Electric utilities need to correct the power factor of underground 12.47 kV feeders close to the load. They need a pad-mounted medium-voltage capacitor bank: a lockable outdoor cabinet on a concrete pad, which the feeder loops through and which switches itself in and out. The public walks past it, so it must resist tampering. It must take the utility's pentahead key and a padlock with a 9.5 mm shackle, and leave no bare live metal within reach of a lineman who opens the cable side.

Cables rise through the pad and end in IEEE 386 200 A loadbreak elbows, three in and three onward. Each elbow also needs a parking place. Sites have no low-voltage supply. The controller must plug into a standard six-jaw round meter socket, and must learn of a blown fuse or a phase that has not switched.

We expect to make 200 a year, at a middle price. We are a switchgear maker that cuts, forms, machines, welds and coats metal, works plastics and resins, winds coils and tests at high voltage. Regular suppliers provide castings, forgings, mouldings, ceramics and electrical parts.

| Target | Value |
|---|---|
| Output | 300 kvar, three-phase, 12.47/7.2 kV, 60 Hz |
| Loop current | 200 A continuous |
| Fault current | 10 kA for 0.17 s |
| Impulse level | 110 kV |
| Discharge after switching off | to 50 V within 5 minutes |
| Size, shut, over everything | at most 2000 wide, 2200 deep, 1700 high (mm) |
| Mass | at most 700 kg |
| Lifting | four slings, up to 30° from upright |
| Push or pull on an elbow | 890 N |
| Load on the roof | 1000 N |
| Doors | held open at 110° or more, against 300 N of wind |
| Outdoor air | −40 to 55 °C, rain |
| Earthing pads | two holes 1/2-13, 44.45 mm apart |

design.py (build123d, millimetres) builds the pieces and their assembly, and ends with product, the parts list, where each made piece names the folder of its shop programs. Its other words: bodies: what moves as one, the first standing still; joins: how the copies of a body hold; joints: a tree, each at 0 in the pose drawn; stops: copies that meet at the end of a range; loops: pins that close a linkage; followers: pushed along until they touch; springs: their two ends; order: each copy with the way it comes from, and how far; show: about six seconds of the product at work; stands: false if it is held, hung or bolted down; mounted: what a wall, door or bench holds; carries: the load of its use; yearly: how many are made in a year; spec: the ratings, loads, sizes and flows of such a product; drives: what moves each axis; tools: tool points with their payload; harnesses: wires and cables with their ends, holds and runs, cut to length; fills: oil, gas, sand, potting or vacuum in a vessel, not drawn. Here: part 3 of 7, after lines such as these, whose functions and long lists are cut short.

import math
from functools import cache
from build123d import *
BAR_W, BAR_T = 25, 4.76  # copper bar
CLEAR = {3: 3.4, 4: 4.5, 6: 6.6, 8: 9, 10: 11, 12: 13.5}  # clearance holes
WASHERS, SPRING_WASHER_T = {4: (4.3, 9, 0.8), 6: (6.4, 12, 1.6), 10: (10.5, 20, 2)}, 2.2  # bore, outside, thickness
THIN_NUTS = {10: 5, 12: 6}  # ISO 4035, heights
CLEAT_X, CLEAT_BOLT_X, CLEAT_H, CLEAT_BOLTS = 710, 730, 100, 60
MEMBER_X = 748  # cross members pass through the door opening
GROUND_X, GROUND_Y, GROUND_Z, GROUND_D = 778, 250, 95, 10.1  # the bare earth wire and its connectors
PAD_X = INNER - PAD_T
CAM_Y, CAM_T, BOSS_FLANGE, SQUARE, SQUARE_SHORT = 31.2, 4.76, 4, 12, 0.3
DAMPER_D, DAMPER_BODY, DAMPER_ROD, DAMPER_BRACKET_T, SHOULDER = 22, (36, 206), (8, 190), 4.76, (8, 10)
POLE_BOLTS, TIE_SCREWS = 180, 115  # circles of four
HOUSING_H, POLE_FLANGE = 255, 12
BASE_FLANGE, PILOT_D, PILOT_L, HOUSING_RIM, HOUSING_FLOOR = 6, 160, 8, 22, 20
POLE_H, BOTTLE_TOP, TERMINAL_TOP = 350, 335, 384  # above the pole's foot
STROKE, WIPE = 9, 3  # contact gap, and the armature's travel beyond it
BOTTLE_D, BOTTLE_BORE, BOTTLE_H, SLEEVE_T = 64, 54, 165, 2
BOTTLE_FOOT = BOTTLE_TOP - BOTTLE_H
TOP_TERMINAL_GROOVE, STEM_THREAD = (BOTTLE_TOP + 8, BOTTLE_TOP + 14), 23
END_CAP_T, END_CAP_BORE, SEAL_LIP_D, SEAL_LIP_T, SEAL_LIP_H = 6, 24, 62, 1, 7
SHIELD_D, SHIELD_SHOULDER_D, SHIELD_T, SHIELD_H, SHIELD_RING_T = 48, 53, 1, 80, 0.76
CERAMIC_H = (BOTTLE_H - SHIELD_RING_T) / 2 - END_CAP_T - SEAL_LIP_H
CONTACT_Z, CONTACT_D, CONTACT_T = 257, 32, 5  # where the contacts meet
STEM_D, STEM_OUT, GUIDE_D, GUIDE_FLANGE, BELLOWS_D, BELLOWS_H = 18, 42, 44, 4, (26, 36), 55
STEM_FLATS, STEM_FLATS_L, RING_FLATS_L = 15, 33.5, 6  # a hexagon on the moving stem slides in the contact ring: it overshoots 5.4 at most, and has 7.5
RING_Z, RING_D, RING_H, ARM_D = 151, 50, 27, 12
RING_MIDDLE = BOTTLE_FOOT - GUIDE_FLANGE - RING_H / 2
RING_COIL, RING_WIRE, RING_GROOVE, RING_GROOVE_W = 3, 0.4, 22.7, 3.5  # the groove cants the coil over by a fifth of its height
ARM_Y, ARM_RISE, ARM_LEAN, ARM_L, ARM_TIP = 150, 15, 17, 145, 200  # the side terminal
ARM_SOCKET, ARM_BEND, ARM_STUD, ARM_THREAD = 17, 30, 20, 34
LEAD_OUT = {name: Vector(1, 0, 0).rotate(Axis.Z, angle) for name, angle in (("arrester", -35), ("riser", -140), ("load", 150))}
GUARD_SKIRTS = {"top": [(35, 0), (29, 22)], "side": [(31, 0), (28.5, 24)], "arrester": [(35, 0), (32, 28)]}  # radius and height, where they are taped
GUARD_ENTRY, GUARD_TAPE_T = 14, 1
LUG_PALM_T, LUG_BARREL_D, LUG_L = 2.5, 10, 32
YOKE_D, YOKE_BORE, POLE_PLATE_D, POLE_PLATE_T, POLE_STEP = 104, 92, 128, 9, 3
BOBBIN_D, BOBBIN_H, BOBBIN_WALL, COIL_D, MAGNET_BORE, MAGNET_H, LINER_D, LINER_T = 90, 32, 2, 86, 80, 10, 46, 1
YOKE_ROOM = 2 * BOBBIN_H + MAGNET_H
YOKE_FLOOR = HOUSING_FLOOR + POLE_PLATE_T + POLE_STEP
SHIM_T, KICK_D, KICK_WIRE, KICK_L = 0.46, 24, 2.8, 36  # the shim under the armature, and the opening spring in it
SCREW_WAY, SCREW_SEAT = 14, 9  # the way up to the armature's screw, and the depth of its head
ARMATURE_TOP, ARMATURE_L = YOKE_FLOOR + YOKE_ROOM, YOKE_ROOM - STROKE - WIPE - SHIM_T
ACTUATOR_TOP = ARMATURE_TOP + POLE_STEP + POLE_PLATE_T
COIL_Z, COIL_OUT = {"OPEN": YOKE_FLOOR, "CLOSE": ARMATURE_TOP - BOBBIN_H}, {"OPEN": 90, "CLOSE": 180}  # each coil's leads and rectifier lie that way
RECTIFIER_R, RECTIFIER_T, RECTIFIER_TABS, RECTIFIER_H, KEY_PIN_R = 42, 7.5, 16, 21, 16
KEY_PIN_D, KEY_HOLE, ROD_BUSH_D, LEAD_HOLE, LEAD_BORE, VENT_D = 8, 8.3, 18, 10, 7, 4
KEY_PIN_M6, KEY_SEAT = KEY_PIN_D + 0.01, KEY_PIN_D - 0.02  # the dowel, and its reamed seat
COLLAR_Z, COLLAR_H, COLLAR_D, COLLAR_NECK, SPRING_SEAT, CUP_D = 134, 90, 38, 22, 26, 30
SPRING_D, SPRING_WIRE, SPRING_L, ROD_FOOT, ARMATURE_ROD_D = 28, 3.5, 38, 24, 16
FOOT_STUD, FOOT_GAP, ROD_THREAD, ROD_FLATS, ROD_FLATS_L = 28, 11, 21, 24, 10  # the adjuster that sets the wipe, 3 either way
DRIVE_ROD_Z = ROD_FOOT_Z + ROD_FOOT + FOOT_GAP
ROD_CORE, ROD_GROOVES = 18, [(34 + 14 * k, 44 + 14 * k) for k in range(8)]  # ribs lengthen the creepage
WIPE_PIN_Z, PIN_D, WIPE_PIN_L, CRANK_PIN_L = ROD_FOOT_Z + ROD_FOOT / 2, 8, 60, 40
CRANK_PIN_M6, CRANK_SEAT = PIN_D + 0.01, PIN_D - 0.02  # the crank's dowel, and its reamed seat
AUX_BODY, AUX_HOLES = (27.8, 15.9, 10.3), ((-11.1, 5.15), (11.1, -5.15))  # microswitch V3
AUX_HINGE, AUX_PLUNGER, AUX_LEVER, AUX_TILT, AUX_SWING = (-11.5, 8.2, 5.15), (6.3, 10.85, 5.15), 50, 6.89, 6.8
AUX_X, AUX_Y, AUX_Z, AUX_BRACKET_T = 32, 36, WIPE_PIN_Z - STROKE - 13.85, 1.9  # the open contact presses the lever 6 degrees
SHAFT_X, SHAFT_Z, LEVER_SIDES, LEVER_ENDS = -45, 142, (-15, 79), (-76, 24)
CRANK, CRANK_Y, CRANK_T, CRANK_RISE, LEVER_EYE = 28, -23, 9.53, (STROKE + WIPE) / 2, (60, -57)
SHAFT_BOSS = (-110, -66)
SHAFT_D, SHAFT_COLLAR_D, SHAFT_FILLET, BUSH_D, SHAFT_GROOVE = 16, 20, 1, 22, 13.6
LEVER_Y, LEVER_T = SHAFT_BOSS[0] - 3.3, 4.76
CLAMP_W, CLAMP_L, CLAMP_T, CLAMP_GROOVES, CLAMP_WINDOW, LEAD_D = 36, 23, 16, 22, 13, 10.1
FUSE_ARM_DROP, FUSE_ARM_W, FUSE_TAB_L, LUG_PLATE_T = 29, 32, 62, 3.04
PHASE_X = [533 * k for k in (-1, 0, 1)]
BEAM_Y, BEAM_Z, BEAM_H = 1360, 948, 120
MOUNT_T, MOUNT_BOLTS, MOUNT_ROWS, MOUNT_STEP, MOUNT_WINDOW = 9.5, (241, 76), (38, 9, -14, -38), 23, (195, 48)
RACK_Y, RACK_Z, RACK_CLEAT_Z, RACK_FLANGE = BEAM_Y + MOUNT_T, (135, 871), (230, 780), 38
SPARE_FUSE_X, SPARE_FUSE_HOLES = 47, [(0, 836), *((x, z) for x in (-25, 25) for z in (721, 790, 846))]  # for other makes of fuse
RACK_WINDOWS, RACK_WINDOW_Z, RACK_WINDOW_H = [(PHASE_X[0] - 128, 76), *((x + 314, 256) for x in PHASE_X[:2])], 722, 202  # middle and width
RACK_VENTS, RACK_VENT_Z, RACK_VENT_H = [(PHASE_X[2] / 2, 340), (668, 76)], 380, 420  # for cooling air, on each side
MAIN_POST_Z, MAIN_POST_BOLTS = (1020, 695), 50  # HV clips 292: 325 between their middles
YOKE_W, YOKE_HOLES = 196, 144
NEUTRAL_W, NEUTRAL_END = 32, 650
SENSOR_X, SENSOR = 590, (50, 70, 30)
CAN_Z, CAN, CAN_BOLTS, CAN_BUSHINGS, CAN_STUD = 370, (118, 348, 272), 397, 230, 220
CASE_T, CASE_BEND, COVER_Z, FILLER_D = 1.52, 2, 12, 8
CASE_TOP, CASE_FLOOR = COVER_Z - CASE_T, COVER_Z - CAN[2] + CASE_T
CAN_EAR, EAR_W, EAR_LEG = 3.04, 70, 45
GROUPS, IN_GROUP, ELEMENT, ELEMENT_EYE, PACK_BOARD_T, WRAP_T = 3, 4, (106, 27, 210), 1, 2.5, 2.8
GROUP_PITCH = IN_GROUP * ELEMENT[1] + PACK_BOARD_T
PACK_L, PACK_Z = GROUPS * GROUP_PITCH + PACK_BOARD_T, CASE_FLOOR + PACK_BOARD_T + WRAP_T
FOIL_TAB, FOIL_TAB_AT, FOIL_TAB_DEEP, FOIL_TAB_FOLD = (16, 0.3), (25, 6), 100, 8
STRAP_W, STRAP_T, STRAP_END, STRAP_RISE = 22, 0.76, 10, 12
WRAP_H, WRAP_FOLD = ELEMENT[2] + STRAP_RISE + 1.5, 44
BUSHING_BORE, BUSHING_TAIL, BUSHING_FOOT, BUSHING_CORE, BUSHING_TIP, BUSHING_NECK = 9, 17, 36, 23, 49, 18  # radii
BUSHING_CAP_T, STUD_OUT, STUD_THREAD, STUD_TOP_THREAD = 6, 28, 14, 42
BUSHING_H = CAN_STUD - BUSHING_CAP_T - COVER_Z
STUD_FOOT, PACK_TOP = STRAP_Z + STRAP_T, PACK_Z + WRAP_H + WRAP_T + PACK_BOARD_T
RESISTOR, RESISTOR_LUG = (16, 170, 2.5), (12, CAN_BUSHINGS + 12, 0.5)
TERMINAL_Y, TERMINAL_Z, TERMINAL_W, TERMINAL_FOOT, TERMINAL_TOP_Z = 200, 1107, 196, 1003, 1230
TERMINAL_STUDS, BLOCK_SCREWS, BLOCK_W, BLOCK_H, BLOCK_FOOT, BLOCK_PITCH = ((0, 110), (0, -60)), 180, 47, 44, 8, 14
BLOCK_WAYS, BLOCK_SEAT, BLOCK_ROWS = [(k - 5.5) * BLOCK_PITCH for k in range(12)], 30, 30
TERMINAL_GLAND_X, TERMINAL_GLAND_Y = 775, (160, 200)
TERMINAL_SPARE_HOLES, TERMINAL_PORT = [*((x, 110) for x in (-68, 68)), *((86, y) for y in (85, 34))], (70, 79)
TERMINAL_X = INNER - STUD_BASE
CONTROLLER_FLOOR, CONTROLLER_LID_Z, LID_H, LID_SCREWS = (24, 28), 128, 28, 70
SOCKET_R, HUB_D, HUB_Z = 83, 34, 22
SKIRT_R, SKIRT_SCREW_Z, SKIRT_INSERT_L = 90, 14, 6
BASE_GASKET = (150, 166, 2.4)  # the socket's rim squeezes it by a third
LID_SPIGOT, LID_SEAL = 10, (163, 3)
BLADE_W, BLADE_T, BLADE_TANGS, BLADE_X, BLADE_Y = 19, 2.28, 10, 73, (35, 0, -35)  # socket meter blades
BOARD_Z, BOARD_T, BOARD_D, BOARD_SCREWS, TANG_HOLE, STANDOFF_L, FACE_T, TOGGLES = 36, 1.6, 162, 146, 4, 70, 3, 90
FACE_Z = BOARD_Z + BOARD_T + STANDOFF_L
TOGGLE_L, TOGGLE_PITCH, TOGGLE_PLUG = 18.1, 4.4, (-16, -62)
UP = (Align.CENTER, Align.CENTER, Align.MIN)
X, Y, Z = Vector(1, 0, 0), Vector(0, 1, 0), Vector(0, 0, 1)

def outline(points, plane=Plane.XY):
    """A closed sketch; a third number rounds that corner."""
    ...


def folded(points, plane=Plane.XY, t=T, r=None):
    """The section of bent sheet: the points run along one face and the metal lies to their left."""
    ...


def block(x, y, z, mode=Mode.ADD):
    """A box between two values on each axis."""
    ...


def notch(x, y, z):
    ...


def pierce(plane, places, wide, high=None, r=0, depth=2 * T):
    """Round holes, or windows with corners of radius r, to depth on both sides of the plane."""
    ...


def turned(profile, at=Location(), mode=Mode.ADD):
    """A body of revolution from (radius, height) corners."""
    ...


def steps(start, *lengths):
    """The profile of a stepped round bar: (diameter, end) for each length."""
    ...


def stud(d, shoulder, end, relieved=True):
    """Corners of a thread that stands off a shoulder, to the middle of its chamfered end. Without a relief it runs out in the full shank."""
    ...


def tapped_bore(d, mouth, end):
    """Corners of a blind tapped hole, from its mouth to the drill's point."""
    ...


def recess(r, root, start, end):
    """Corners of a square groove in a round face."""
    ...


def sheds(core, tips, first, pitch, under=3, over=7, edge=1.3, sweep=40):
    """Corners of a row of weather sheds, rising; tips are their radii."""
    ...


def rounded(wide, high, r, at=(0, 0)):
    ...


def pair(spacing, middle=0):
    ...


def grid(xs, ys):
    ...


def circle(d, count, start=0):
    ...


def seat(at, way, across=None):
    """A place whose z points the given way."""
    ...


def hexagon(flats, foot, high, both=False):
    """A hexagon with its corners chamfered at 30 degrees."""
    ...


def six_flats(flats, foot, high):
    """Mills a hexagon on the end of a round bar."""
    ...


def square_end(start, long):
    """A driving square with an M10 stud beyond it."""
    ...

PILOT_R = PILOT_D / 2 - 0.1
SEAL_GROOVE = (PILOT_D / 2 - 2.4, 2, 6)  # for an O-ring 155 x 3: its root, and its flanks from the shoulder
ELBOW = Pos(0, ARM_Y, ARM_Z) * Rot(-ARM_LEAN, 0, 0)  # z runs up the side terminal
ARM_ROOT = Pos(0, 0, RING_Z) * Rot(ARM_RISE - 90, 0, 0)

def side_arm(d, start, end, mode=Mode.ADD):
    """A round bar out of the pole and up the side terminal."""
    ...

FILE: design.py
def top_terminal_profile():
    return [*stud(10, BOTTLE_TOP, BOTTLE_TOP - 18)[::-1], (11, BOTTLE_TOP), *recess(11, 9, *TOP_TERMINAL_GROOVE), (11, TERMINAL_TOP),
            *stud(10, TERMINAL_TOP, TERMINAL_TOP + 20, relieved=False)]


@cache
def make_top_terminal():
    with BuildPart() as terminal:
        turned(top_terminal_profile())
    return terminal.part


@cache
def make_switch_pole():
    """Epoxy, cast round the bottle and both conductors."""
    (ring_foot, ring_top), (root, near, far) = pair(RING_H, RING_MIDDLE), SEAL_GROOVE
    with BuildPart() as pole:
        turned([(0, -PILOT_L), (PILOT_R - 0.2, -PILOT_L), *recess(PILOT_R - 0.2, root, -far, -near), (PILOT_R - 0.2, 0),
                (102, 0), (102, POLE_FLANGE, 3), (70, POLE_FLANGE, 5), *sheds(68, [85] * 5, 62, 15.5, 3, 8), (63, 133), (42, 207, 40),
                *sheds(42, [54, 59] * 3, 252, 17), (34, 346), (34, POLE_H), (31, POLE_H), (30, POLE_H + 12), (0, POLE_H + 12)])
        side_arm(44, 40, 60)
        turned([(0, 84), *sheds(20, [33] * 3, 92, 17, 5, 5), (0, 134)], ARM_ROOT)
        turned([(0, 34), *sheds(23, [38] * 6, 42, 17, 3, 8), (23, ARM_L - 6), (31, ARM_L - 3), (31, ARM_L), (27, ARM_L), (26, ARM_L + 14),
                (0, ARM_L + 14)], ELBOW)
        turned([(0, -PILOT_L), (57, -PILOT_L), (53, 105, 20), (RING_D / 2 - 3, ring_foot), (RING_D / 2, ring_foot, 2), (RING_D / 2, ring_top, 2), (GUIDE_D / 2, ring_top),
                (GUIDE_D / 2, BOTTLE_FOOT), (BOTTLE_D / 2 + SLEEVE_T, BOTTLE_FOOT), (BOTTLE_D / 2 + SLEEVE_T, BOTTLE_TOP), (0, BOTTLE_TOP)],
               mode=Mode.SUBTRACT)
        turned(top_terminal_profile(), mode=Mode.SUBTRACT)
        side_arm(ARM_D, ARM_SOCKET, ARM_TIP, Mode.SUBTRACT)
        pierce(Plane.XY, circle(POLE_BOLTS, 4, 45), CLEAR[8], depth=POLE_FLANGE)
    return pole.part


# The vacuum interrupter is brazed shut in the furnace

STEM_R = STEM_D / 2 - 0.05
BELLOWS_Z = BOTTLE_FOOT + END_CAP_T


@cache
def make_bottle_ceramic():
    with BuildPart() as ceramic:
        Cylinder(BOTTLE_D / 2, CERAMIC_H, align=UP)
        Hole(BOTTLE_BORE / 2)
    return ceramic.part


@cache
def make_bottle_cap():
    """z points into the bottle. Only the edge of its thin, soft lip is brazed to the ceramic; the lip yields as the copper shrinks."""
    r, lip, edge = END_CAP_BORE / 2, SEAL_LIP_D / 2, END_CAP_T + SEAL_LIP_H
    with BuildPart() as cap:
        turned([(r, 0), (BOTTLE_D / 2, 0), (BOTTLE_D / 2, END_CAP_T), (lip, END_CAP_T), (lip, edge), (lip - SEAL_LIP_T, edge), (lip - SEAL_LIP_T, END_CAP_T),
                (r + 0.5, END_CAP_T), (r, END_CAP_T - 0.5)])
    return cap.part


@cache
def make_vapour_shield():
    """The arc's metal vapour condenses here, and not on the ceramic. In the furnace it hangs on the shield ring by its shoulder."""
    with BuildPart() as shield:
        turned(steps(-SHIELD_H / 2, (SHIELD_D, SHIELD_RING_T / 2), (SHIELD_SHOULDER_D, 2 * SHIELD_T), (SHIELD_D, SHIELD_H / 2)))
        Hole(SHIELD_D / 2 - SHIELD_T)
    return shield.part


@cache
def make_shield_ring():
    """Kovar, which shrinks as the ceramic does."""
    with BuildPart() as ring:
        Cylinder(BOTTLE_D / 2, SHIELD_RING_T)
        Hole(SHIELD_D / 2 + 0.05)
    return ring.part


@cache
def make_contact_tip():
    """Its face is at z = 0, and its stem sits in the recess behind."""
    with BuildPart() as tip:
        turned([(0, 0), (CONTACT_D / 2, 0, 3), (CONTACT_D / 2, CONTACT_T + 3, 2), (STEM_D / 2, CONTACT_T + 3), (STEM_D / 2, CONTACT_T), (0, CONTACT_T)])
    return tip.part


@cache
def make_fixed_stem():
    tip, seat_z, r = CONTACT_Z + CONTACT_T, BOTTLE_TOP - END_CAP_T, END_CAP_BORE / 2 - 0.05
    with BuildPart() as stem:
        turned([(0, tip), (STEM_R - 0.5, tip), (STEM_R, tip + 0.5), (STEM_R, seat_z - 4, 2), (15, seat_z - 4, 2), (15, seat_z), (r, seat_z), (r, BOTTLE_TOP),
                *tapped_bore(10, BOTTLE_TOP, BOTTLE_TOP - STEM_THREAD)])
    return stem.part


@cache
def make_moving_stem():
    """Its flange carries the bellows and screens it from the arc. The end that stands out is silvered once the bottle is brazed."""
    tip, flange, foot = CONTACT_Z - CONTACT_T, BELLOWS_Z + BELLOWS_H, BOTTLE_FOOT - STEM_OUT
    with BuildPart() as stem:
        turned([(0, tip), (STEM_R - 0.5, tip), (STEM_R, tip - 0.5), (STEM_R, flange + 4, 2), (19, flange + 4, 2), (19, flange), (STEM_R, flange, 1),
                (STEM_R, foot), *tapped_bore(10, foot, foot + STEM_THREAD)])
        six_flats(STEM_FLATS - 0.15, foot, STEM_FLATS_L)
    return stem.part


@cache
def make_ring_contact():
    with BuildPart() as coil:
        with BuildSketch(Plane.XZ), Locations(((STEM_R + RING_GROOVE / 2) / 2, 0)):
            Circle(RING_COIL / 2)
            Circle(RING_COIL / 2 - RING_WIRE, mode=Mode.SUBTRACT)
        revolve(revolution_arc=355)
    return coil.part


@cache
def make_bellows():
    with BuildPart() as bellows:
        Cylinder(BELLOWS_D[1] / 2, BELLOWS_H, align=UP)
        Hole(BELLOWS_D[0] / 2)
    return bellows.part


@cache
def make_stem_guide():
    r = END_CAP_BORE / 2 - 0.05
    with BuildPart() as guide:
        turned([(STEM_D / 2 + 0.05, -GUIDE_FLANGE), (GUIDE_D / 2, -GUIDE_FLANGE), (GUIDE_D / 2, 0), (r - 0.5, 0), (r - 0.5, 2), (r, 2), (r, 29),
                (r - 1, 30), (STEM_D / 2 + 0.05, 30)])
    return guide.part


@cache
def make_bottle_sleeve():
    """Cushions the ceramic against the resin's shrinkage."""
    with BuildPart() as sleeve:
        Cylinder(BOTTLE_D / 2 + SLEEVE_T, BOTTLE_H, align=UP)
        Hole(BOTTLE_D / 2)
    return sleeve.part


DRIVE_ROD_L = HOUSING_H + BOTTLE_FOOT - STEM_OUT - DRIVE_ROD_Z


@cache
def make_drive_rod():
    """Insulates the actuator from the moving contact; a spanner holds its flats while the foot is locked"""
    r = CUP_D / 2 - 0.15
    ribs = [p for groove in ROD_GROOVES for p in recess(r, ROD_CORE / 2, *groove)]
    with BuildPart() as rod:
        turned([*tapped_bore(10, 0, ROD_THREAD)[::-1], (r, 0), *ribs, (r, DRIVE_ROD_L, 3), *stud(10, DRIVE_ROD_L, DRIVE_ROD_L + 20)])
        six_flats(ROD_FLATS, 0, ROD_FLATS_L)
    return rod.part


@cache
def make_rod_foot():
    """Slides in the collar, on the contact spring. It is screwed into the drive rod by half turns of 0.75 until the wipe is right"""
    r = CUP_D / 2 - 0.15
    with BuildPart() as foot:
        turned([(0, 0), (r - 0.5, 0), (r, 0.5), (r, ROD_FOOT, 2), *stud(10, ROD_FOOT, ROD_FOOT + FOOT_STUD)])
        pierce(Plane.YZ, [(0, ROD_FOOT / 2)], PIN_D, depth=CUP_D)
    return foot.part


WIPE_SLOT = (PIN_D + 3, 20, 3.3)  # wide, high and corner: the pin has room to each side, so the collar can't twist the rod
WIPE_SLOT_Z = WIPE_PIN_Z - COLLAR_Z + PIN_D / 2 + WIPE - WIPE_SLOT[1] / 2
KEY_HOLES = circle(2 * KEY_PIN_R, 2, 90)
CRANK_GROOVE = pair(PIN_D + 0.4, SHAFT_Z + CRANK_RISE - COLLAR_Z)


@cache
def make_drive_collar():
    """A groove for the crank pin, and a cup for the contact spring; its slots pull the rod down once the wipe is used up"""
    r, (low, high) = CUP_D / 2, CRANK_GROOVE
    with BuildPart() as collar:
        turned([(4, 0), (21.5, 0), (22, 0.5), *recess(22, COLLAR_NECK / 2, low, high), (22, SPRING_SEAT - 2), (COLLAR_D / 2, SPRING_SEAT + 1),
                (COLLAR_D / 2, COLLAR_H, 1), (r + 1, COLLAR_H), (r, COLLAR_H - 1), (r, SPRING_SEAT), (4, SPRING_SEAT)])
        pierce(Plane.YZ, [(0, WIPE_SLOT_Z)], *WIPE_SLOT, CUP_D)
        pierce(Plane.XY, KEY_HOLES, KEY_HOLE, depth=low)
    return collar.part


@cache
def make_contact_spring():
    """210 N as the contacts touch, and 270 N when they are shut; the air on the bellows adds 75 N."""
    with BuildPart() as spring:
        Cylinder(SPRING_D / 2, SPRING_L, align=UP)
        Hole(SPRING_D / 2 - SPRING_WIRE)
    return spring.part


# The actuator: a ring magnet holds the armature with 970 N when shut, against 505 N of springs, and with 460 N when open. A pulse in the far
# coil throws it over within 0.1 s

def pole_plate():
    """z points from its outer face toward the armature."""
    r, face = YOKE_BORE / 2 - 0.05, POLE_PLATE_T + POLE_STEP
    turned([(0, 0), (POLE_PLATE_D / 2 - 0.5, 0), (POLE_PLATE_D / 2, 0.5), (POLE_PLATE_D / 2, POLE_PLATE_T), (r, POLE_PLATE_T), (r, face - 0.5),
            (r - 0.5, face), (0, face)])
    pierce(Plane.XY, circle(TIE_SCREWS, 4, 45), CLEAR[6], depth=face)


@cache
def make_lower_pole_plate():
    with BuildPart() as plate:
        pole_plate()
        pierce(Plane.XY, [(0, 0)], SCREW_WAY, depth=POLE_PLATE_T + POLE_STEP)
    return plate.part


@cache
def make_armature_shim():
    """Not magnetic: it halves the hold on the open armature."""
    return make_ring(SCREW_WAY + 1, LINER_D - 2 * LINER_T - 0.5, SHIM_T)


RECTIFIER_HOLES = [circle(2 * RECTIFIER_R, 1, -angle)[0] for angle in COIL_OUT.values()]


@cache
def make_upper_pole_plate():
    """Two hardened dowels in it hold the collar while the armature's screw is tightened: 20 N m bend them with 200 MPa."""
    with BuildPart() as plate:
        pole_plate()
        for places, d in (([(0, 0)], ROD_BUSH_D), (KEY_HOLES, KEY_SEAT), (RECTIFIER_HOLES, 5)):
            pierce(Plane.XY, places, d, depth=POLE_PLATE_T + POLE_STEP)
    return plate.part


LEAD_HOLES = {name: Rot(0, 0, angle) * seat((0, 0, COIL_Z[name] - YOKE_FLOOR + BOBBIN_H / 2), X) for name, angle in COIL_OUT.items()}


@cache
def make_actuator_yoke():
    r, low, high = YOKE_BORE / 2, -POLE_STEP, YOKE_ROOM + POLE_STEP
    with BuildPart() as yoke:
        turned([(r, low + 0.8), (r + 0.8, low), (YOKE_D / 2, low), (YOKE_D / 2, high), (r + 0.8, high), (r, high - 0.8)])
        for place in LEAD_HOLES.values():
            turned(steps(r - 2, (LEAD_HOLE, YOKE_D)), place, Mode.SUBTRACT)
    return yoke.part


@cache
def make_lead_bush():
    wall = (YOKE_D - YOKE_BORE) / 2
    with BuildPart() as bush:
        turned(steps(-wall, (LEAD_HOLE, 0), (LEAD_HOLE + 4, 1.5)))
        pierce(Plane.XY, [(0, 0)], LEAD_BORE, depth=wall)
    return bush.part


FLANGE_DRAFT, BORE_DRAFT = 0.6, 0.3


@cache
def make_coil_bobbin():
    """Its flanges thin out along x, the way the mould's slides draw."""
    bore, rim, edge, middle = LINER_D / 2 + 0.1, BOBBIN_D / 2, BOBBIN_WALL - FLANGE_DRAFT, BOBBIN_H / 2
    with BuildPart() as bobbin:
        extrude(outline([(-rim - 1, 0), (rim + 1, 0), (rim + 1, edge), (0, BOBBIN_WALL), (-rim - 1, edge)], Plane.XZ), rim + 1, both=True)
        Cylinder(LINER_D / 2 + BOBBIN_WALL, middle, align=UP)
        fillet(bobbin.edges().filter_by(GeomType.ELLIPSE), 0.8)
        turned([(bore + BORE_DRAFT, 0), (rim, 0), (rim, middle), (bore, middle)], mode=Mode.INTERSECT)
        mirror(about=Plane.XY.offset(middle))
    return bobbin.part


@cache
def make_actuator_coil():
    """1250 turns of 0.56 wire, 19 ohms: 4.8 A while the transformer feeds all three switches."""
    with BuildPart() as coil:
        Cylinder(COIL_D / 2, BOBBIN_H - 2 * BOBBIN_WALL, align=UP)
        Hole(LINER_D / 2 + BOBBIN_WALL)
        chamfer(coil.edges().filter_by(GeomType.CIRCLE), 0.8)
    return coil.part


@cache
def make_holding_magnet():
    """N35, magnetised radially."""
    with BuildPart() as magnet:
        Cylinder(YOKE_BORE / 2 - 0.1, MAGNET_H, align=UP)
        Hole(MAGNET_BORE / 2)
    return magnet.part


@cache
def make_flux_ring():
    with BuildPart() as ring:
        Cylinder(MAGNET_BORE / 2 - 0.1, MAGNET_H, align=UP)
        Hole(LINER_D / 2 + 0.1)
        chamfer(ring.edges().group_by(Axis.Z)[-1], 0.5)
    return ring.part


@cache
def make_armature_liner():
    with BuildPart() as liner:
        Cylinder(LINER_D / 2, YOKE_ROOM - 0.3, align=UP)
        Hole(LINER_D / 2 - LINER_T)
    return liner.part


ARMATURE_VENTS = circle(KICK_D - VENT_D, 2)


@cache
def make_armature():
    r, pocket, head = LINER_D / 2 - LINER_T - 0.15, KICK_D / 2 + 0.5, SCREW_SEAT - ARMATURE_L
    with BuildPart() as armature:
        turned([(SCREW_WAY / 2, -ARMATURE_L), (r - 0.5, -ARMATURE_L), (r, 0.5 - ARMATURE_L), (r, -0.5), (r - 0.5, 0), (pocket, 0), (pocket, -KICK_L),
                (CLEAR[8] / 2, -KICK_L), (CLEAR[8] / 2, head), (SCREW_WAY / 2, head)])
        pierce(Plane.XY, ARMATURE_VENTS, VENT_D, depth=ARMATURE_L)  # air passes from end to end
    return armature.part

@cache
def make_opening_spring():
    """235 N shut and 120 N open. Once the armature is off its pole it snaps the contacts open, so they can't rest half shut."""
    return make_ring(KICK_D - 2 * KICK_WIRE, KICK_D, KICK_L)


ARMATURE_ROD_L = COLLAR_Z - ARMATURE_TOP + KICK_L


@cache
def make_armature_rod():
    """Hollow: one screw from below clamps it between armature and collar."""
    return make_ring(CLEAR[8], ARMATURE_ROD_D - 0.06, ARMATURE_ROD_L)


@cache
def make_bridge_rectifier():
    with BuildPart() as bridge:
        extrude(outline(rounded(28.5, 28.5, 3)), RECTIFIER_T)
        pierce(Plane.XY, [(0, 0)], 5.3, depth=RECTIFIER_T)
        for x, y in grid(pair(RECTIFIER_TABS), pair(RECTIFIER_TABS)):
            block(pair(6.3, x), pair(0.8, y), (RECTIFIER_T, RECTIFIER_H))
    return bridge.part


AUX = seat((AUX_X, AUX_Y, AUX_Z), -X)


@cache
def make_auxiliary_bracket():
    """Holds the position switch with its lever under the end of the wipe pin."""
    t, middle, edge, z = AUX_BRACKET_T, 8, 18, AUX_Z - ACTUATOR_TOP
    with BuildPart() as bracket:
        extrude(folded([(AUX_X, z + 11), (AUX_X, 0), (58, 0)], Plane.XZ.offset(-middle), t), edge, both=True)
        extrude(outline(rounded(2 * edge, 22, 3, (AUX_Y, z)), Plane.YZ.offset(AUX_X)), t)
        with BuildSketch() as foot:
            add(outline([(AUX_X, -47, 2), (47, -47, 3), (58, -26), (58, 26), (47, 47, 3), (AUX_X, 47, 2)]))
            with Locations((AUX_X, middle)):
                Rectangle(6 * t, 2 * (edge + t), mode=Mode.SUBTRACT)
        extrude(foot.sketch, t)
        pierce(Plane.XY, circle(TIE_SCREWS, 4, -45)[:2], CLEAR[6])
        pierce(Plane(Pos(0, 0, -ACTUATOR_TOP) * AUX), AUX_HOLES, 3)
    return bracket.part


AUX_TABS = {"common": (-9, -16), "shut": (22, 4.5), "open": (22, -1.5)}  # their tips


@cache
def make_auxiliary_switch():
    long, high, thick = AUX_BODY
    with BuildPart() as body:
        extrude(outline(rounded(long, high, 1)), thick)
        pierce(Plane.XY, AUX_HOLES, 3.1, depth=thick)
        for z in pair(thick - 2.4, thick / 2):
            block(pair(3, AUX_HINGE[0]), pair(2, high / 2 + 0.2), pair(2.4, z))
        with Locations(AUX_HINGE):
            Cylinder(0.8, thick - 2, mode=Mode.SUBTRACT)
        turned(steps(0, (4, 8.9)), seat(AUX_PLUNGER, -Y), Mode.SUBTRACT)
        for name, (x, y) in AUX_TABS.items():
            block(*((pair(0.5, x), (y, -high / 2)) if name == "common" else ((long / 2, x), pair(0.5, y))), pair(4.8, thick / 2))
    return body.part


@cache
def make_auxiliary_lever():
    with BuildPart() as lever:
        with Locations(Location(AUX_HINGE, (0, 0, AUX_TILT))):
            Cylinder(0.7, AUX_BODY[2] - 2.2)
            block((0, AUX_LEVER), (0.4, 0.9), pair(4.4))
        turned(steps(0, (3, 4)), seat(AUX_PLUNGER, -Y))
    return lever.part


SHAFT_COLLAR, SHAFT_SEAL = -SHAFT_BOSS[1] - 3, -SHAFT_BOSS[0] - 6


@cache
def make_lever_shaft():
    """Of bar that is sold aged, H1150: it stops the hand lever at the end of each throw, with 2 kN at the crank pin."""
    r, collar, crank = SHAFT_D / 2 - 0.05, SHAFT_COLLAR_D / 2, CRANK_T - CRANK_Y
    with BuildPart() as shaft:
        turned([(0, -CRANK_Y), (r, -CRANK_Y), (r, crank), (collar, crank), (collar, SHAFT_COLLAR - 0.1), (r, SHAFT_COLLAR - 0.1, SHAFT_FILLET),
                *recess(r, SHAFT_GROOVE / 2, *pair(2, SHAFT_SEAL)), (r, -LEVER_Y), (0, -LEVER_Y)])
        square_end(-LEVER_Y, LEVER_T)
    return shaft.part


@cache
def make_lever_crank():
    with BuildPart() as crank:
        extrude(outline([(-14, -15, 13), (CRANK + 10, -10, 9), (CRANK + 10, 10, 9), (-14, 15, 13)]), CRANK_T)
        pierce(Plane.XY, [(0, 0)], SHAFT_D, depth=CRANK_T)
        pierce(Plane.XY, [(CRANK, 0)], CRANK_SEAT, depth=CRANK_T)
    return crank.part


@cache
def make_hand_lever():
    """It shows the contacts' position. A hook stick in its eye trips the switch with 180 N; by hand it is shut only when dead."""
    (left, right), (foot, top) = LEVER_SIDES, LEVER_ENDS
    with BuildPart() as lever:
        extrude(outline([(left, top, 6), (left, foot, 16), (right, foot, 16), (right, top, 6)]), LEVER_T)
        pierce(Plane.XY, [(0, 0)], SQUARE, SQUARE, 1)
        pierce(Plane.XY, [LEVER_EYE], 24)
    return lever.part


@cache
def make_shaft_bush():
    """Pressed in from outside; the shaft's collar runs on its inner end, whose lead-in clears the fillet"""
    r, bore, end = BUSH_D / 2, SHAFT_D / 2, SHAFT_COLLAR + SHAFT_BOSS[0]
    with BuildPart() as bush:
        turned([(bore, end + 2.5), (bore + SHAFT_FILLET, end), (r - 0.5, end), (r + 0.03, end + 2), (r + 0.03, -2), (r - 0.4, -2), (r - 0.4, 0), (r + 3, 0), (r + 3, 3),
                (bore, 3)])
    return bush.part


@cache
def make_switch_receptacle():
    with BuildPart() as receptacle:
        add(hexagon(30, 0, 6))
        turned(steps(-11.5, (20, 3), (22, 22)))
    return receptacle.part


TOP_LUGS = {name: seat((0, 0, TERMINAL_TOP + LUG_PALM_T), Z * way, LEAD_OUT[name]) for name, way in (("arrester", -1), ("riser", 1))}  # back to back
LUG_MOUTH = seat((LUG_L, 0, LUG_BARREL_D / 2 - 0.3), X)


@cache
def make_terminal_lug():
    with BuildPart() as lug:
        extrude(outline([(-11, -9, 8), (15, -9, 3), (15, 9, 3), (-11, 9, 8)]), LUG_PALM_T)
        turned(steps(13 - LUG_L, (LUG_BARREL_D, 0)), LUG_MOUTH)
        pierce(Plane.XY, [(0, 0)], 10.5)
    return lug.part


def guard_entry(z, way, slit=1.5):
    """A hole for a lead, slit down to the skirt's edge."""
    pierce(Plane(seat(way * 30, way)), [(0, z)], GUARD_ENTRY, depth=12)
    pierce(Plane(seat(way * 30, way)), [(0, 0)], slit, 2 * z, depth=12)


@cache
def make_top_guard():
    with BuildPart() as guard:
        turned([(31, 0), *GUARD_SKIRTS["top"], (29, 62, 14), (15, 74, 3), (14, 89, 5), (6, 94, 2), (1, 110), (0, 110), (0, 90), (12, 86),
                (13, 72), (26, 58), (27, 21), (30, 12)])
        for name, lug in TOP_LUGS.items():
            guard_entry((lug * LUG_MOUTH).position.Z - POLE_H, LEAD_OUT[name], LUG_BARREL_D + 1)
    return guard.part


@cache
def make_side_guard():
    with BuildPart() as guard:
        turned([(27, 0), *GUARD_SKIRTS["side"], (28, 84, 14), (14, 95, 3), (13, 106, 4), (5, 110), (1, 122), (0, 122), (0, 106), (11, 103), (12, 93),
                (25, 80), (26, 14)])
        guard_entry(ARM_TIP - ARM_L + LEAD_D / 2, LEAD_OUT["load"])
    return guard.part


@cache
def make_guard_tape(guard):
    skirt = GUARD_SKIRTS[guard]
    with BuildPart() as tape:
        turned([*skirt, *((r + GUARD_TAPE_T, z) for r, z in skirt[::-1])])
    return tape.part


# ---- Capacitor compartment

@cache
def make_fuse_beam():
    with BuildPart() as beam:
        extrude(folded([(0, BEAM_H / 2), (0, -BEAM_H / 2), (RACK_FLANGE, -BEAM_H / 2)], Plane.YZ), MEMBER_X, both=True)
        pierce(Plane.XZ, grid(pair(2 * CLEAT_BOLT_X), pair(CLEAT_BOLTS)), CLEAR[10])
        for middle in PHASE_X:
            columns = [x + k * MOUNT_STEP for x in pair(MOUNT_BOLTS[0], middle) for k in (-1, 0, 1)]
            pierce(Plane.XZ, grid(columns, MOUNT_ROWS) + [(middle, MOUNT_ROWS[0])], CLEAR[10])
    return beam.part


@cache
def make_fuse_mount():
    with BuildPart() as plate:
        extrude(outline([(-135, -53, 3), (135, -53, 3), (135, 54, 3), (86, 104, 3), (-86, 104, 3), (-135, 54, 3)]), MOUNT_T)
        pierce(Plane.XY, grid(*map(pair, MOUNT_BOLTS)) + grid([0, *pair(MAIN_POST_BOLTS)], [MAIN_POST_Z[0] - BEAM_Z]), CLEAR[10], depth=MOUNT_T)
        pierce(Plane.XY, [(0, 0)], *MOUNT_WINDOW, 6, MOUNT_T)
    return plate.part


@cache
def make_capacitor_rack():
    low, high = RACK_Z
    with BuildPart() as rack:
        extrude(folded([(RACK_FLANGE, high), (0, high), (0, low), (RACK_FLANGE, low)], Plane.YZ), MEMBER_X, both=True)
        pierce(Plane.XZ, grid(pair(2 * CLEAT_BOLT_X), [z for middle in RACK_CLEAT_Z for z in pair(CLEAT_BOLTS, middle)]), CLEAR[10])
        pierce(Plane.XZ, grid(PHASE_X, [CAN_Z]), CAN[0] + 8, CAN[1] + 4 * CAN_EAR + 2, 4)
        pierce(Plane.XZ, grid(PHASE_X, pair(CAN_BOLTS, CAN_Z)), CLEAR[10] + 1)
        for x in PHASE_X:
            pierce(Plane.XZ, grid(pair(MAIN_POST_BOLTS, x), [MAIN_POST_Z[1]]), CLEAR[10])
            pierce(Plane.XZ, [(x + SPARE_FUSE_X + u, z) for u, z in SPARE_FUSE_HOLES], 14)
        for x, wide in RACK_WINDOWS:
            pierce(Plane.XZ, [(x, RACK_WINDOW_Z)], wide, RACK_WINDOW_H, 10)
        for x, wide in RACK_VENTS:
            pierce(Plane.XZ, grid(pair(2 * x), [RACK_VENT_Z]), wide, RACK_VENT_H, 10)
    return rack.part


@cache
def make_fuse_yoke():
    with BuildPart() as yoke:
        extrude(outline([(-YOKE_W / 2, -22, 8), (YOKE_W / 2, -22, 8), (YOKE_W / 2 - 20, 24, 8), (20 - YOKE_W / 2, 24, 8)]), LUG_PLATE_T)
        pierce(Plane.XY, [(0, 0)], CLEAR[10])
        pierce(Plane.XY, grid(pair(YOKE_HOLES), [0]), CLEAR[8])
    return yoke.part


@cache
def make_neutral_bar():
    with BuildPart() as bar:
        extrude(outline(rounded(NEUTRAL_END - PHASE_X[0] + NEUTRAL_W, NEUTRAL_W, 8, ((PHASE_X[0] + NEUTRAL_END) / 2, 0))), BAR_T)
        pierce(Plane.XY, grid(PHASE_X, [0]), CLEAR[12] + 4, CLEAR[12] + 1, CLEAR[12])
        pierce(Plane.XY, [(NEUTRAL_END, 0)], CLEAR[8])
    return bar.part


@cache
def make_neutral_sensor():
    """Clamps on the bar, along z. Current in the neutral tells the controller of a blown fuse or a switch that has not followed"""
    with BuildPart() as sensor:
        extrude(outline(rounded(*SENSOR[:2], 6)), SENSOR[2])
        pierce(Plane.XY, [(0, 0)], BAR_T, NEUTRAL_W + 0.5, depth=SENSOR[2])
    return sensor.part


@cache
def make_ground_connector():
    eye = PAD_X - GROUND_X
    with BuildPart() as connector:
        add(hexagon(19, 0, 6))
        turned([(0, 6), (7, 6), (7, eye - 9), (12, eye - 9, 3), (12, eye + 9, 5), (0, eye + 9)])
        shank(12.7, 12)
        pierce(Plane.YZ, [(0, eye)], GROUND_D, depth=15)
    return connector.part


# ---- Capacitor: z runs along the bushings from the brackets' seat

@cache
def make_case_half():
    """Two are butt welded along the narrow sides."""
    x, y = CAN[0] / 2, CAN[1] / 2
    with BuildPart() as half:
        extrude(folded([(0, -y), (x, -y), (x, y), (0, y)], t=CASE_T, r=CASE_BEND), CASE_TOP - CASE_FLOOR)
    return half.part


def case_end():
    extrude(outline(rounded(*CAN[:2], CASE_BEND + CASE_T)), CASE_T)


@cache
def make_case_floor():
    with BuildPart() as floor:
        case_end()
    return floor.part


BUSHING_HOLES = grid([0], pair(CAN_BUSHINGS))


@cache
def make_case_cover():
    with BuildPart() as cover:
        case_end()
        pierce(Plane.XY, BUSHING_HOLES, 2 * BUSHING_TAIL + 2)
        pierce(Plane.XY, [(0, 0)], FILLER_D)
    return cover.part


@cache
def make_case_bracket():
    side = CAN[1] / 2
    with BuildPart() as bracket:
        extrude(folded([(CAN_BOLTS / 2 + 15, CAN_EAR), (side, CAN_EAR), (side, -EAR_LEG)], Plane.YZ, CAN_EAR), EAR_W / 2, both=True)
        fillet(bracket.edges().filter_by(Axis.Z).group_by(Axis.Y)[-1], 6)
        pierce(Plane.XY, [(0, CAN_BOLTS / 2)], CLEAR[10] + 1)
    return bracket.part


@cache
def make_filler_plug():
    """Soldered in once the pack is dried and impregnated under vacuum."""
    with BuildPart() as plug:
        turned(steps(-CASE_T, (FILLER_D - 0.2, 0), (2 * FILLER_D, 2)))
    return plug.part


@cache
def make_capacitor_bushing():
    """Nine sheds give the creepage of 600 that goes with 110 kV BIL; the tail holds the pack down."""
    end, shoulder = PACK_TOP - COVER_Z, BUSHING_H - 8
    with BuildPart() as bushing:
        turned([(BUSHING_BORE, end), (BUSHING_TAIL - 1, end), (BUSHING_TAIL, 0), (BUSHING_FOOT, 0), (BUSHING_FOOT, 9), (BUSHING_CORE, 15),
                *sheds(BUSHING_CORE, [BUSHING_TIP] * 9, 30, 19, 4, 8, 2.5), (BUSHING_CORE, shoulder - 1), (BUSHING_NECK, shoulder),
                (BUSHING_NECK, BUSHING_H), (BUSHING_BORE, BUSHING_H)])
    return bushing.part


BUSHING_CAP_BORE, BUSHING_CAP_D, BUSHING_CAP_SKIRT = 2 * BUSHING_NECK + 1.2, 42, 5


@cache
def make_bushing_cap():
    """It is screwed down the stud onto the porcelain, and locked by the seat nut; the solder only seals."""
    bore, skirt, r = 6, BUSHING_CAP_BORE / 2, BUSHING_CAP_D / 2
    with BuildPart() as cap:
        turned([(bore, 0), (skirt, 0), (skirt, -BUSHING_CAP_SKIRT), (r, -BUSHING_CAP_SKIRT), (r, BUSHING_CAP_T, 3), (bore, BUSHING_CAP_T)])
    return cap.part


TERMINAL_STUD_L = CAN_STUD + STUD_OUT - STUD_FOOT


@cache
def make_terminal_stud():
    with BuildPart() as rod:
        turned([*tapped_bore(6, 0, STUD_THREAD)[::-1], (6, 0), (6, TERMINAL_STUD_L), (0, TERMINAL_STUD_L)])
    return rod.part


def element_rows(*groups):
    """The y of each element of these groups."""
    return [(g - (GROUPS - 1) / 2) * GROUP_PITCH + (k - (IN_GROUP - 1) / 2) * ELEMENT[1] for g in groups for k in range(IN_GROUP)]


@cache
def make_foil_element():
    """Two foils of 5.5 um with two polypropylene films between, 121 turns, pressed flat: 3.8 uF at 2400 V. A tab is laid in on each foil."""
    wide, thick, long = ELEMENT
    with BuildPart() as element:
        with BuildSketch():
            SlotOverall(wide, thick)
            SlotOverall(wide - thick + ELEMENT_EYE, ELEMENT_EYE, mode=Mode.SUBTRACT)
        extrude(amount=long)
        pierce(Plane.XY.offset(long), [(s * FOIL_TAB_AT[0], s * FOIL_TAB_AT[1]) for s in (-1, 1)], *FOIL_TAB[:2], depth=FOIL_TAB_DEEP)
    return element.part


@cache
def make_foil_tab():
    """Its end is passed through the strap, folded down and staked."""
    (wide, t), top = FOIL_TAB, FOIL_TAB_DEEP + STRAP_RISE + STRAP_T
    with BuildPart() as tab:
        extrude(folded([(t / 2, 0), (t / 2, top), (FOIL_TAB_FOLD, top)], Plane.YZ, t), wide / 2, both=True)
    return tab.part


def tab_strap(*groups):
    """A strip over one row of tabs, which stand through its slots."""
    rows = [y + FOIL_TAB_AT[1] for y in element_rows(*groups)]
    extrude(outline(rounded(STRAP_W, rows[-1] - rows[0] + 2 * STRAP_END, 3, (FOIL_TAB_AT[0], (rows[0] + rows[-1]) / 2))), STRAP_T)
    pierce(Plane.XY, grid([FOIL_TAB_AT[0]], rows), FOIL_TAB[0] + 0.2, 3 * FOIL_TAB[1])


@cache
def make_series_strap():
    with BuildPart() as strap:
        tab_strap(0, 1)
    return strap.part


@cache
def make_terminal_strap():
    """Its tongue is bolted under the stud, with a lug of the resistor."""
    y = CAN_BUSHINGS / 2
    with BuildPart() as strap:
        extrude(outline(rounded(FOIL_TAB_AT[0] + 14, 18, 5, (FOIL_TAB_AT[0] / 2, y))), STRAP_T)
        tab_strap(2)
        pierce(Plane.XY, [(0, y)], CLEAR[6])
    return strap.part


@cache
def make_discharge_resistor():
    """Drains the unit to 50 V in 4.1 minutes, and within 5 at the ends of its tolerances."""
    with BuildPart() as resistor:
        Box(*RESISTOR, align=UP)
        Box(*RESISTOR_LUG, align=UP)
        pierce(Plane.XY, BUSHING_HOLES, CLEAR[6])
    return resistor.part


@cache
def make_pack_board():
    """Lies between the series groups, and at both ends of the pack."""
    with BuildPart() as board:
        extrude(outline(rounded(ELEMENT[0] - 2, ELEMENT[2], 3)), PACK_BOARD_T)
    return board.part


@cache
def make_pack_wrap():
    """150 layers of film between the pack and the case, folded in over both ends: no way through the oil to the case is under 40."""
    with BuildPart() as wrap:
        extrude(outline(rounded(ELEMENT[0] + 2 * WRAP_T, PACK_L + 2 * WRAP_T, 1 + WRAP_T), Plane.XY.offset(-WRAP_T)), WRAP_H + 2 * WRAP_T)
        extrude(outline(rounded(ELEMENT[0], PACK_L, 1)), WRAP_H, mode=Mode.SUBTRACT)
        pierce(Plane.XY, [(0, 0)], ELEMENT[0] - 2 * WRAP_FOLD, PACK_L - 2 * WRAP_FOLD, 1, WRAP_H + WRAP_T)
    return wrap.part


def pack_pad():
    extrude(outline(rounded(*(side - 2 * CASE_T - 1 for side in CAN[:2]), 1 + WRAP_T)), PACK_BOARD_T)


@cache
def make_floor_pad():
    with BuildPart() as pad:
        pack_pad()
    return pad.part


@cache
def make_cover_pad():
    with BuildPart() as pad:
        pack_pad()
        pierce(Plane.XY, [*BUSHING_HOLES, (0, 0)], 2 * BUSHING_BORE)
    return pad.part


# ---- Controls

@cache
def make_terminal_plate():
    """z points away from the wall; the shelf at its foot takes two cable glands."""
    half, foot, step = TERMINAL_W / 2, TERMINAL_FOOT - TERMINAL_Z, 62
    with BuildPart() as plate:
        extrude(folded([(foot, 58), (foot, 0), (TERMINAL_TOP_Z - TERMINAL_Z, 0)], Plane.YZ), half, both=True)
        notch((step, half), (foot, -26), (0, 58))
        pierce(Plane.XY, TERMINAL_STUDS, CLEAR[6] + 1)
        pierce(Plane.XY, TERMINAL_SPARE_HOLES, 5)
        pierce(Plane.XY, [TERMINAL_PORT], 16)
        pierce(Plane.XY, grid(pair(BLOCK_SCREWS), [0]), 4)
        pierce(Plane.XZ.offset(-foot), [(TERMINAL_Y - y, TERMINAL_X - TERMINAL_GLAND_X) for y in TERMINAL_GLAND_Y], 16.3)
    return plate.part


@cache
def make_terminal_block():
    """Twelve ways under a cover."""
    with BuildPart() as strip:
        Box(BLOCK_SCREWS + 14, BLOCK_W, BLOCK_FOOT, align=UP)
        Box(len(BLOCK_WAYS) * BLOCK_PITCH, BLOCK_W, BLOCK_H, align=UP)
        for y in pair(BLOCK_W):
            pierce(Plane.XZ.offset(y), grid(BLOCK_WAYS, [BLOCK_SEAT + 5.5]), 10.5, 11, depth=BLOCK_W / 2 - 8)
        pierce(Plane.XY, grid(pair(BLOCK_SCREWS), [0]), CLEAR[4], depth=BLOCK_FOOT)
    return strip.part


@cache
def make_control_plug():
    with BuildPart() as plug:
        Box(24, 26, 3, align=UP)
        block((-50, 8), pair(18), (3, 22))
    return plug.part


@cache
def make_meter_socket():
    """A round cast base for the controller; z points to its back."""
    with BuildPart() as socket:
        turned([(76, 0), (SOCKET_R, 0), (SOCKET_R, 5), (79, 7), (72, 45, 8), (58, 45), (56, 41), (0, 41), (0, 37), (69, 37)])
        turned(steps(70, (HUB_D, 92)), seat((0, 0, HUB_Z), Y))
        for x, y in grid(pair(BLADE_X), BLADE_Y):
            block(pair(12, x), pair(24, y), (10, 38))
            notch(pair(2.4, x), pair(20, y), (10, 30))
    return socket.part


BLADES, BOARD_HOLES, LID_POSTS = grid(pair(BLADE_X), BLADE_Y), circle(BOARD_SCREWS, 4, 45), grid([0], pair(LID_SCREWS))
CASE_R, CASE_H, NECK_BORE = 110, 107, 168
LID_POST_H = CONTROLLER_LID_Z + LID_H - 4 - FACE_Z


@cache
def make_controller_case():
    """Its skirt goes over the socket's rim, but only with its notch over the socket's hub; two screws then catch behind the rim."""
    (under, over), bore = CONTROLLER_FLOOR, SOCKET_R + 0.5
    with BuildPart() as case:
        turned([(bore, 0), (SKIRT_R, 0), (SKIRT_R, 36), (106, 52), (106, 80), (103, 80), (103, 83), (CASE_R, 90), (CASE_R, CASE_H), (CASE_R - 4, CASE_H),
                (CASE_R - 4, 91), (99, 84), (99, 50), (86, 37), (86, over), (0, over), (0, under), (bore, under)])
        pierce(Plane.XZ.offset(-SKIRT_R), [(0, 0)], HUB_D + 2, HUB_D + 2 + 2 * (under - HUB_Z), HUB_D, 12)
        pierce(Plane.YZ, [(0, SKIRT_SCREW_Z)], 5.3, depth=SKIRT_R + 1)
        for x, y in BOARD_HOLES:
            turned([(0, over), (7, over), (5, BOARD_Z), (2, BOARD_Z), (2, BOARD_Z - 7), (0, BOARD_Z - 7)], Pos(x, y, 0))
        pierce(Plane.XY.offset(under), BLADES, BLADE_T + 0.4, BLADE_TANGS + 5.4)
    return case.part


@cache
def make_controller_collar():
    """The case's shoulder and neck; its spigot is bonded in"""
    r, spigot = NECK_BORE / 2, CASE_R - 4.2
    with BuildPart() as collar:
        turned([(spigot, CASE_H - 7), (spigot, CASE_H), (CASE_R, CASE_H), (CASE_R, 114, 5), (r + 4, 114), (r + 4, CONTROLLER_LID_Z), (r + 0.8, CONTROLLER_LID_Z),
                (r, CONTROLLER_LID_Z - 2), (r, 110), (spigot - 3, 110), (spigot - 3, CASE_H - 7)])
    return collar.part


@cache
def make_controller_blade():
    """Its shoulder bears under the case's floor, and two tangs are soldered into the board"""
    w, under, tang = BLADE_W / 2, CONTROLLER_FLOOR[0], pair(3, BLADE_TANGS / 2)
    half = [(w, 2, 3), (w, under), (tang[1] + 1, under), (tang[1] + 1, BOARD_Z), (tang[1], BOARD_Z), (tang[1], BOARD_Z + 3.5, 0.5), (tang[0], BOARD_Z + 3.5, 0.5),
            (tang[0], BOARD_Z)]
    with BuildPart() as blade:
        extrude(outline(half + [(-y, *rest) for y, *rest in half[::-1]], Plane.YZ), BLADE_T / 2, both=True)
    return blade.part


@cache
def make_controller_board():
    """Supply, voltage and current sensing, the five-minute timer, and the OPEN and CLOSE relays"""
    with BuildPart() as board:
        Cylinder(BOARD_D / 2, BOARD_T, align=UP)
        pierce(Plane.XY, BOARD_HOLES, 3.2)
        pierce(Plane.XY, [(x, v) for x, y in BLADES for v in pair(BLADE_TANGS, y)], TANG_HOLE)
    return board.part


@cache
def make_controller_face():
    """Covers the board, and carries the two hand switches and the lid"""
    with BuildPart() as face:
        Cylinder(83, FACE_T, align=UP)
        for x, y in LID_POSTS:
            turned([(0, FACE_T), (11, FACE_T), (8, FACE_T + 8), (8, LID_POST_H), (4, LID_POST_H), (4, LID_POST_H - 12), (0, LID_POST_H - 12)], Pos(x, y, 0))
        pierce(Plane.XY, BOARD_HOLES, CLEAR[3] + 0.2)
        pierce(Plane.XY, grid(pair(TOGGLES), [0]), 6.4)
    return face.part


@cache
def make_controller_lid():
    """Its inner ring seats on the neck. An O-ring on its spigot seals in the neck's bore, whichever way up it stands, and puts no load on the screws."""
    r, under, (_, near, far) = NECK_BORE / 2, LID_H - 4, SEAL_GROOVE
    spigot = [(r - 6, under), (r - 6, -LID_SPIGOT), (r - 0.2, -LID_SPIGOT), *recess(r - 0.2, r - 2.3, -far - 1, -near - 1), (r - 0.2, 0)]
    with BuildPart() as lid:
        turned([*spigot, (r + 4, 0), (r + 4, under), (99, under), (99, 0), (103, 0), (103, LID_H, 4), (0, LID_H), (0, under)])
        pierce(Plane.XY.offset(LID_H), LID_POSTS, CLEAR[6])
        pierce(Plane.XY.offset(LID_H), [(-18, -55), (12, -62), (24, -35)], 5, depth=2)
    return lid.part


@cache
def make_controller_gasket():
    """Stuck under the case's floor, round the blades"""
    return make_ring(*BASE_GASKET)


@cache
def make_board_standoff():
    with BuildPart() as standoff:
        add(hexagon(5.5, 0, STANDOFF_L, True))
        shank(3, 6)
        pierce(Plane.XY.offset(STANDOFF_L), [(0, 0)], 3, depth=8)
    return standoff.part


@cache
def make_toggle_switch():
    with BuildPart() as toggle:
        block(pair(13), pair(8), (-13, -3))
        for k in (-1, 0, 1):
            block(pair(1.2, k * TOGGLE_PITCH), pair(0.8), (-TOGGLE_L, -13))
        turned([(0, -3), (3, -3), (3, 5), (1.35, 5), (1.65, 14.76, 1.4), (0, 14.76)])
    return toggle.part


@cache
def make_toggle_nut():
    with BuildPart() as nut:
        add(hexagon(8, 0, 1.6))
        Hole(3)
    return nut.part


# ---- Standard parts

FLANGED = {6: (10, 6.6, 14.2, 1.1), 8: (13, 8.1, 18, 1.2), 10: (15, 9.2, 22.3, 1.5), 12: (16, 11.5, 26.6, 1.8)}  # flats, head, flange, its edge
NUTS = {4: (7, 3.2), 6: (10, 5.2), 8: (13, 6.8), 10: (16, 8.4), 12: (18, 10.8), 16: (19, 2.8)}  # flats, height


def shank(d, long):
    turned([(0, 0), (d / 2, 0), (d / 2, 0.6 - long), (d / 2 - 0.6, -long), (0, -long)])


def flanged_head(d, high):
    flats, _, flange, edge = FLANGED[d]
    add(hexagon(flats, 0, high))
    turned([(0, 0), (flange / 2, 0), (flange / 2, edge), (flats / 2 - 0.2, edge + 0.22 * (flange - flats)), (0, edge + 0.22 * (flange - flats))])


@cache
def make_flange_bolt(d, long):
    with BuildPart() as bolt:
        flanged_head(d, FLANGED[d][1])
        shank(d, long)
    return bolt.part


@cache
def make_hexagon_bolt(d, long):
    with BuildPart() as bolt:
        add(hexagon(NUTS[d][0], 0, 0.64 * d, True))
        shank(d, long)
    return bolt.part


@cache
def make_spring_washer():
    """M10, pressed flat."""
    with BuildPart() as washer:
        add(make_ring(10.2, 18.1, SPRING_WASHER_T))
        notch((0, 10), pair(1), (0, SPRING_WASHER_T))
    return washer.part


@cache
def make_flange_nut(d):
    with BuildPart() as nut:
        flanged_head(d, d)
        Hole(d / 2)
    return nut.part


@cache
def make_nut(d, insert=0):
    flats, high = NUTS[d]
    with BuildPart() as nut:
        add(hexagon(flats, 0, high, True))
        if insert:
            turned([(0, high), (0.47 * flats, high), (0.4 * flats, high + insert), (0, high + insert)])
        Hole(d / 2)
    return nut.part


@cache
def make_thin_nut(d):
    with BuildPart() as nut:
        add(hexagon(NUTS[d][0], 0, THIN_NUTS[d], True))
        Hole(d / 2)
    return nut.part


def dome(d, high, foot=0, way=1):
    with BuildSketch(Plane.XZ) as sketch:
        with BuildLine():
            Polyline((0, foot + way * high), (0, foot), (d / 2, foot))
            RadiusArc((d / 2, foot), (0, foot + way * high), -way * (d * d / 4 + high * high) / (2 * high))
        make_face()
    revolve(sketch.sketch, Axis.Z)


@cache
def make_carriage_bolt():
    with BuildPart() as bolt:
        dome(16, 3.5)
        block(pair(6), pair(6), (-4, 0))
        shank(6, 16)
    return bolt.part


@cache
def make_button_screw(d, long):
    head, high = 1.75 * d, 0.55 * d
    with BuildPart() as screw:
        turned([(0, 0), (head / 2, 0), (head / 2, 0.15 * high), (0.38 * head, 0.68 * high, 0.8 * d), (0.2 * head, high), (0, high)])
        shank(d, long)
        hexagon_socket(round(d + 1.4) / 2 if d < 5 else d / 2 + 1, high, 0.6 * high)
    return screw.part


def hexagon_socket(flats, top, deep):
    with BuildSketch(Plane.XY.offset(top)) as sketch:
        RegularPolygon(flats / 2, 6, major_radius=False)
    extrude(sketch.sketch, -deep, mode=Mode.SUBTRACT)


@cache
def make_cap_screw(d, long):
    r = 0.75 * d + 0.5
    with BuildPart() as screw:
        turned([(0, 0), (r, 0), (r, 0.9 * d), (r - d / 12, d), (0, d)])
        shank(d, long)
        hexagon_socket(round(0.8 * d), d, 0.55 * d)
    return screw.part


@cache
def make_shoulder_screw():
    d, long = SHOULDER
    with BuildPart() as screw:
        turned(steps(5.5, (13, 0), (d, -long), (6, -long - 11)))
        hexagon_socket(4, 5.5, 3.3)
    return screw.part


@cache
def make_weld_stud():
    with BuildPart() as stud:
        turned(steps(0, (7.5, 0.8), (6, 12)))
    return stud.part


@cache
def make_countersunk_screw(d, long):
    with BuildPart() as screw:
        turned([(0, 0), (1.12 * d, 0), (0, -1.12 * d)])
        shank(d, long)
        hexagon_socket(d - 2, 0, 0.44 * d)
    return screw.part


@cache
def make_o_ring(bore, cord):
    with BuildPart() as ring:
        Torus((bore + cord) / 2, cord / 2)
    return ring.part


@cache
def make_rivet(grip):
    with BuildPart() as rivet:
        turned(steps(-grip, (6, 0)))
        dome(10.5, 3.6)
        dome(10.5, 3.6, -grip, -1)
    return rivet.part
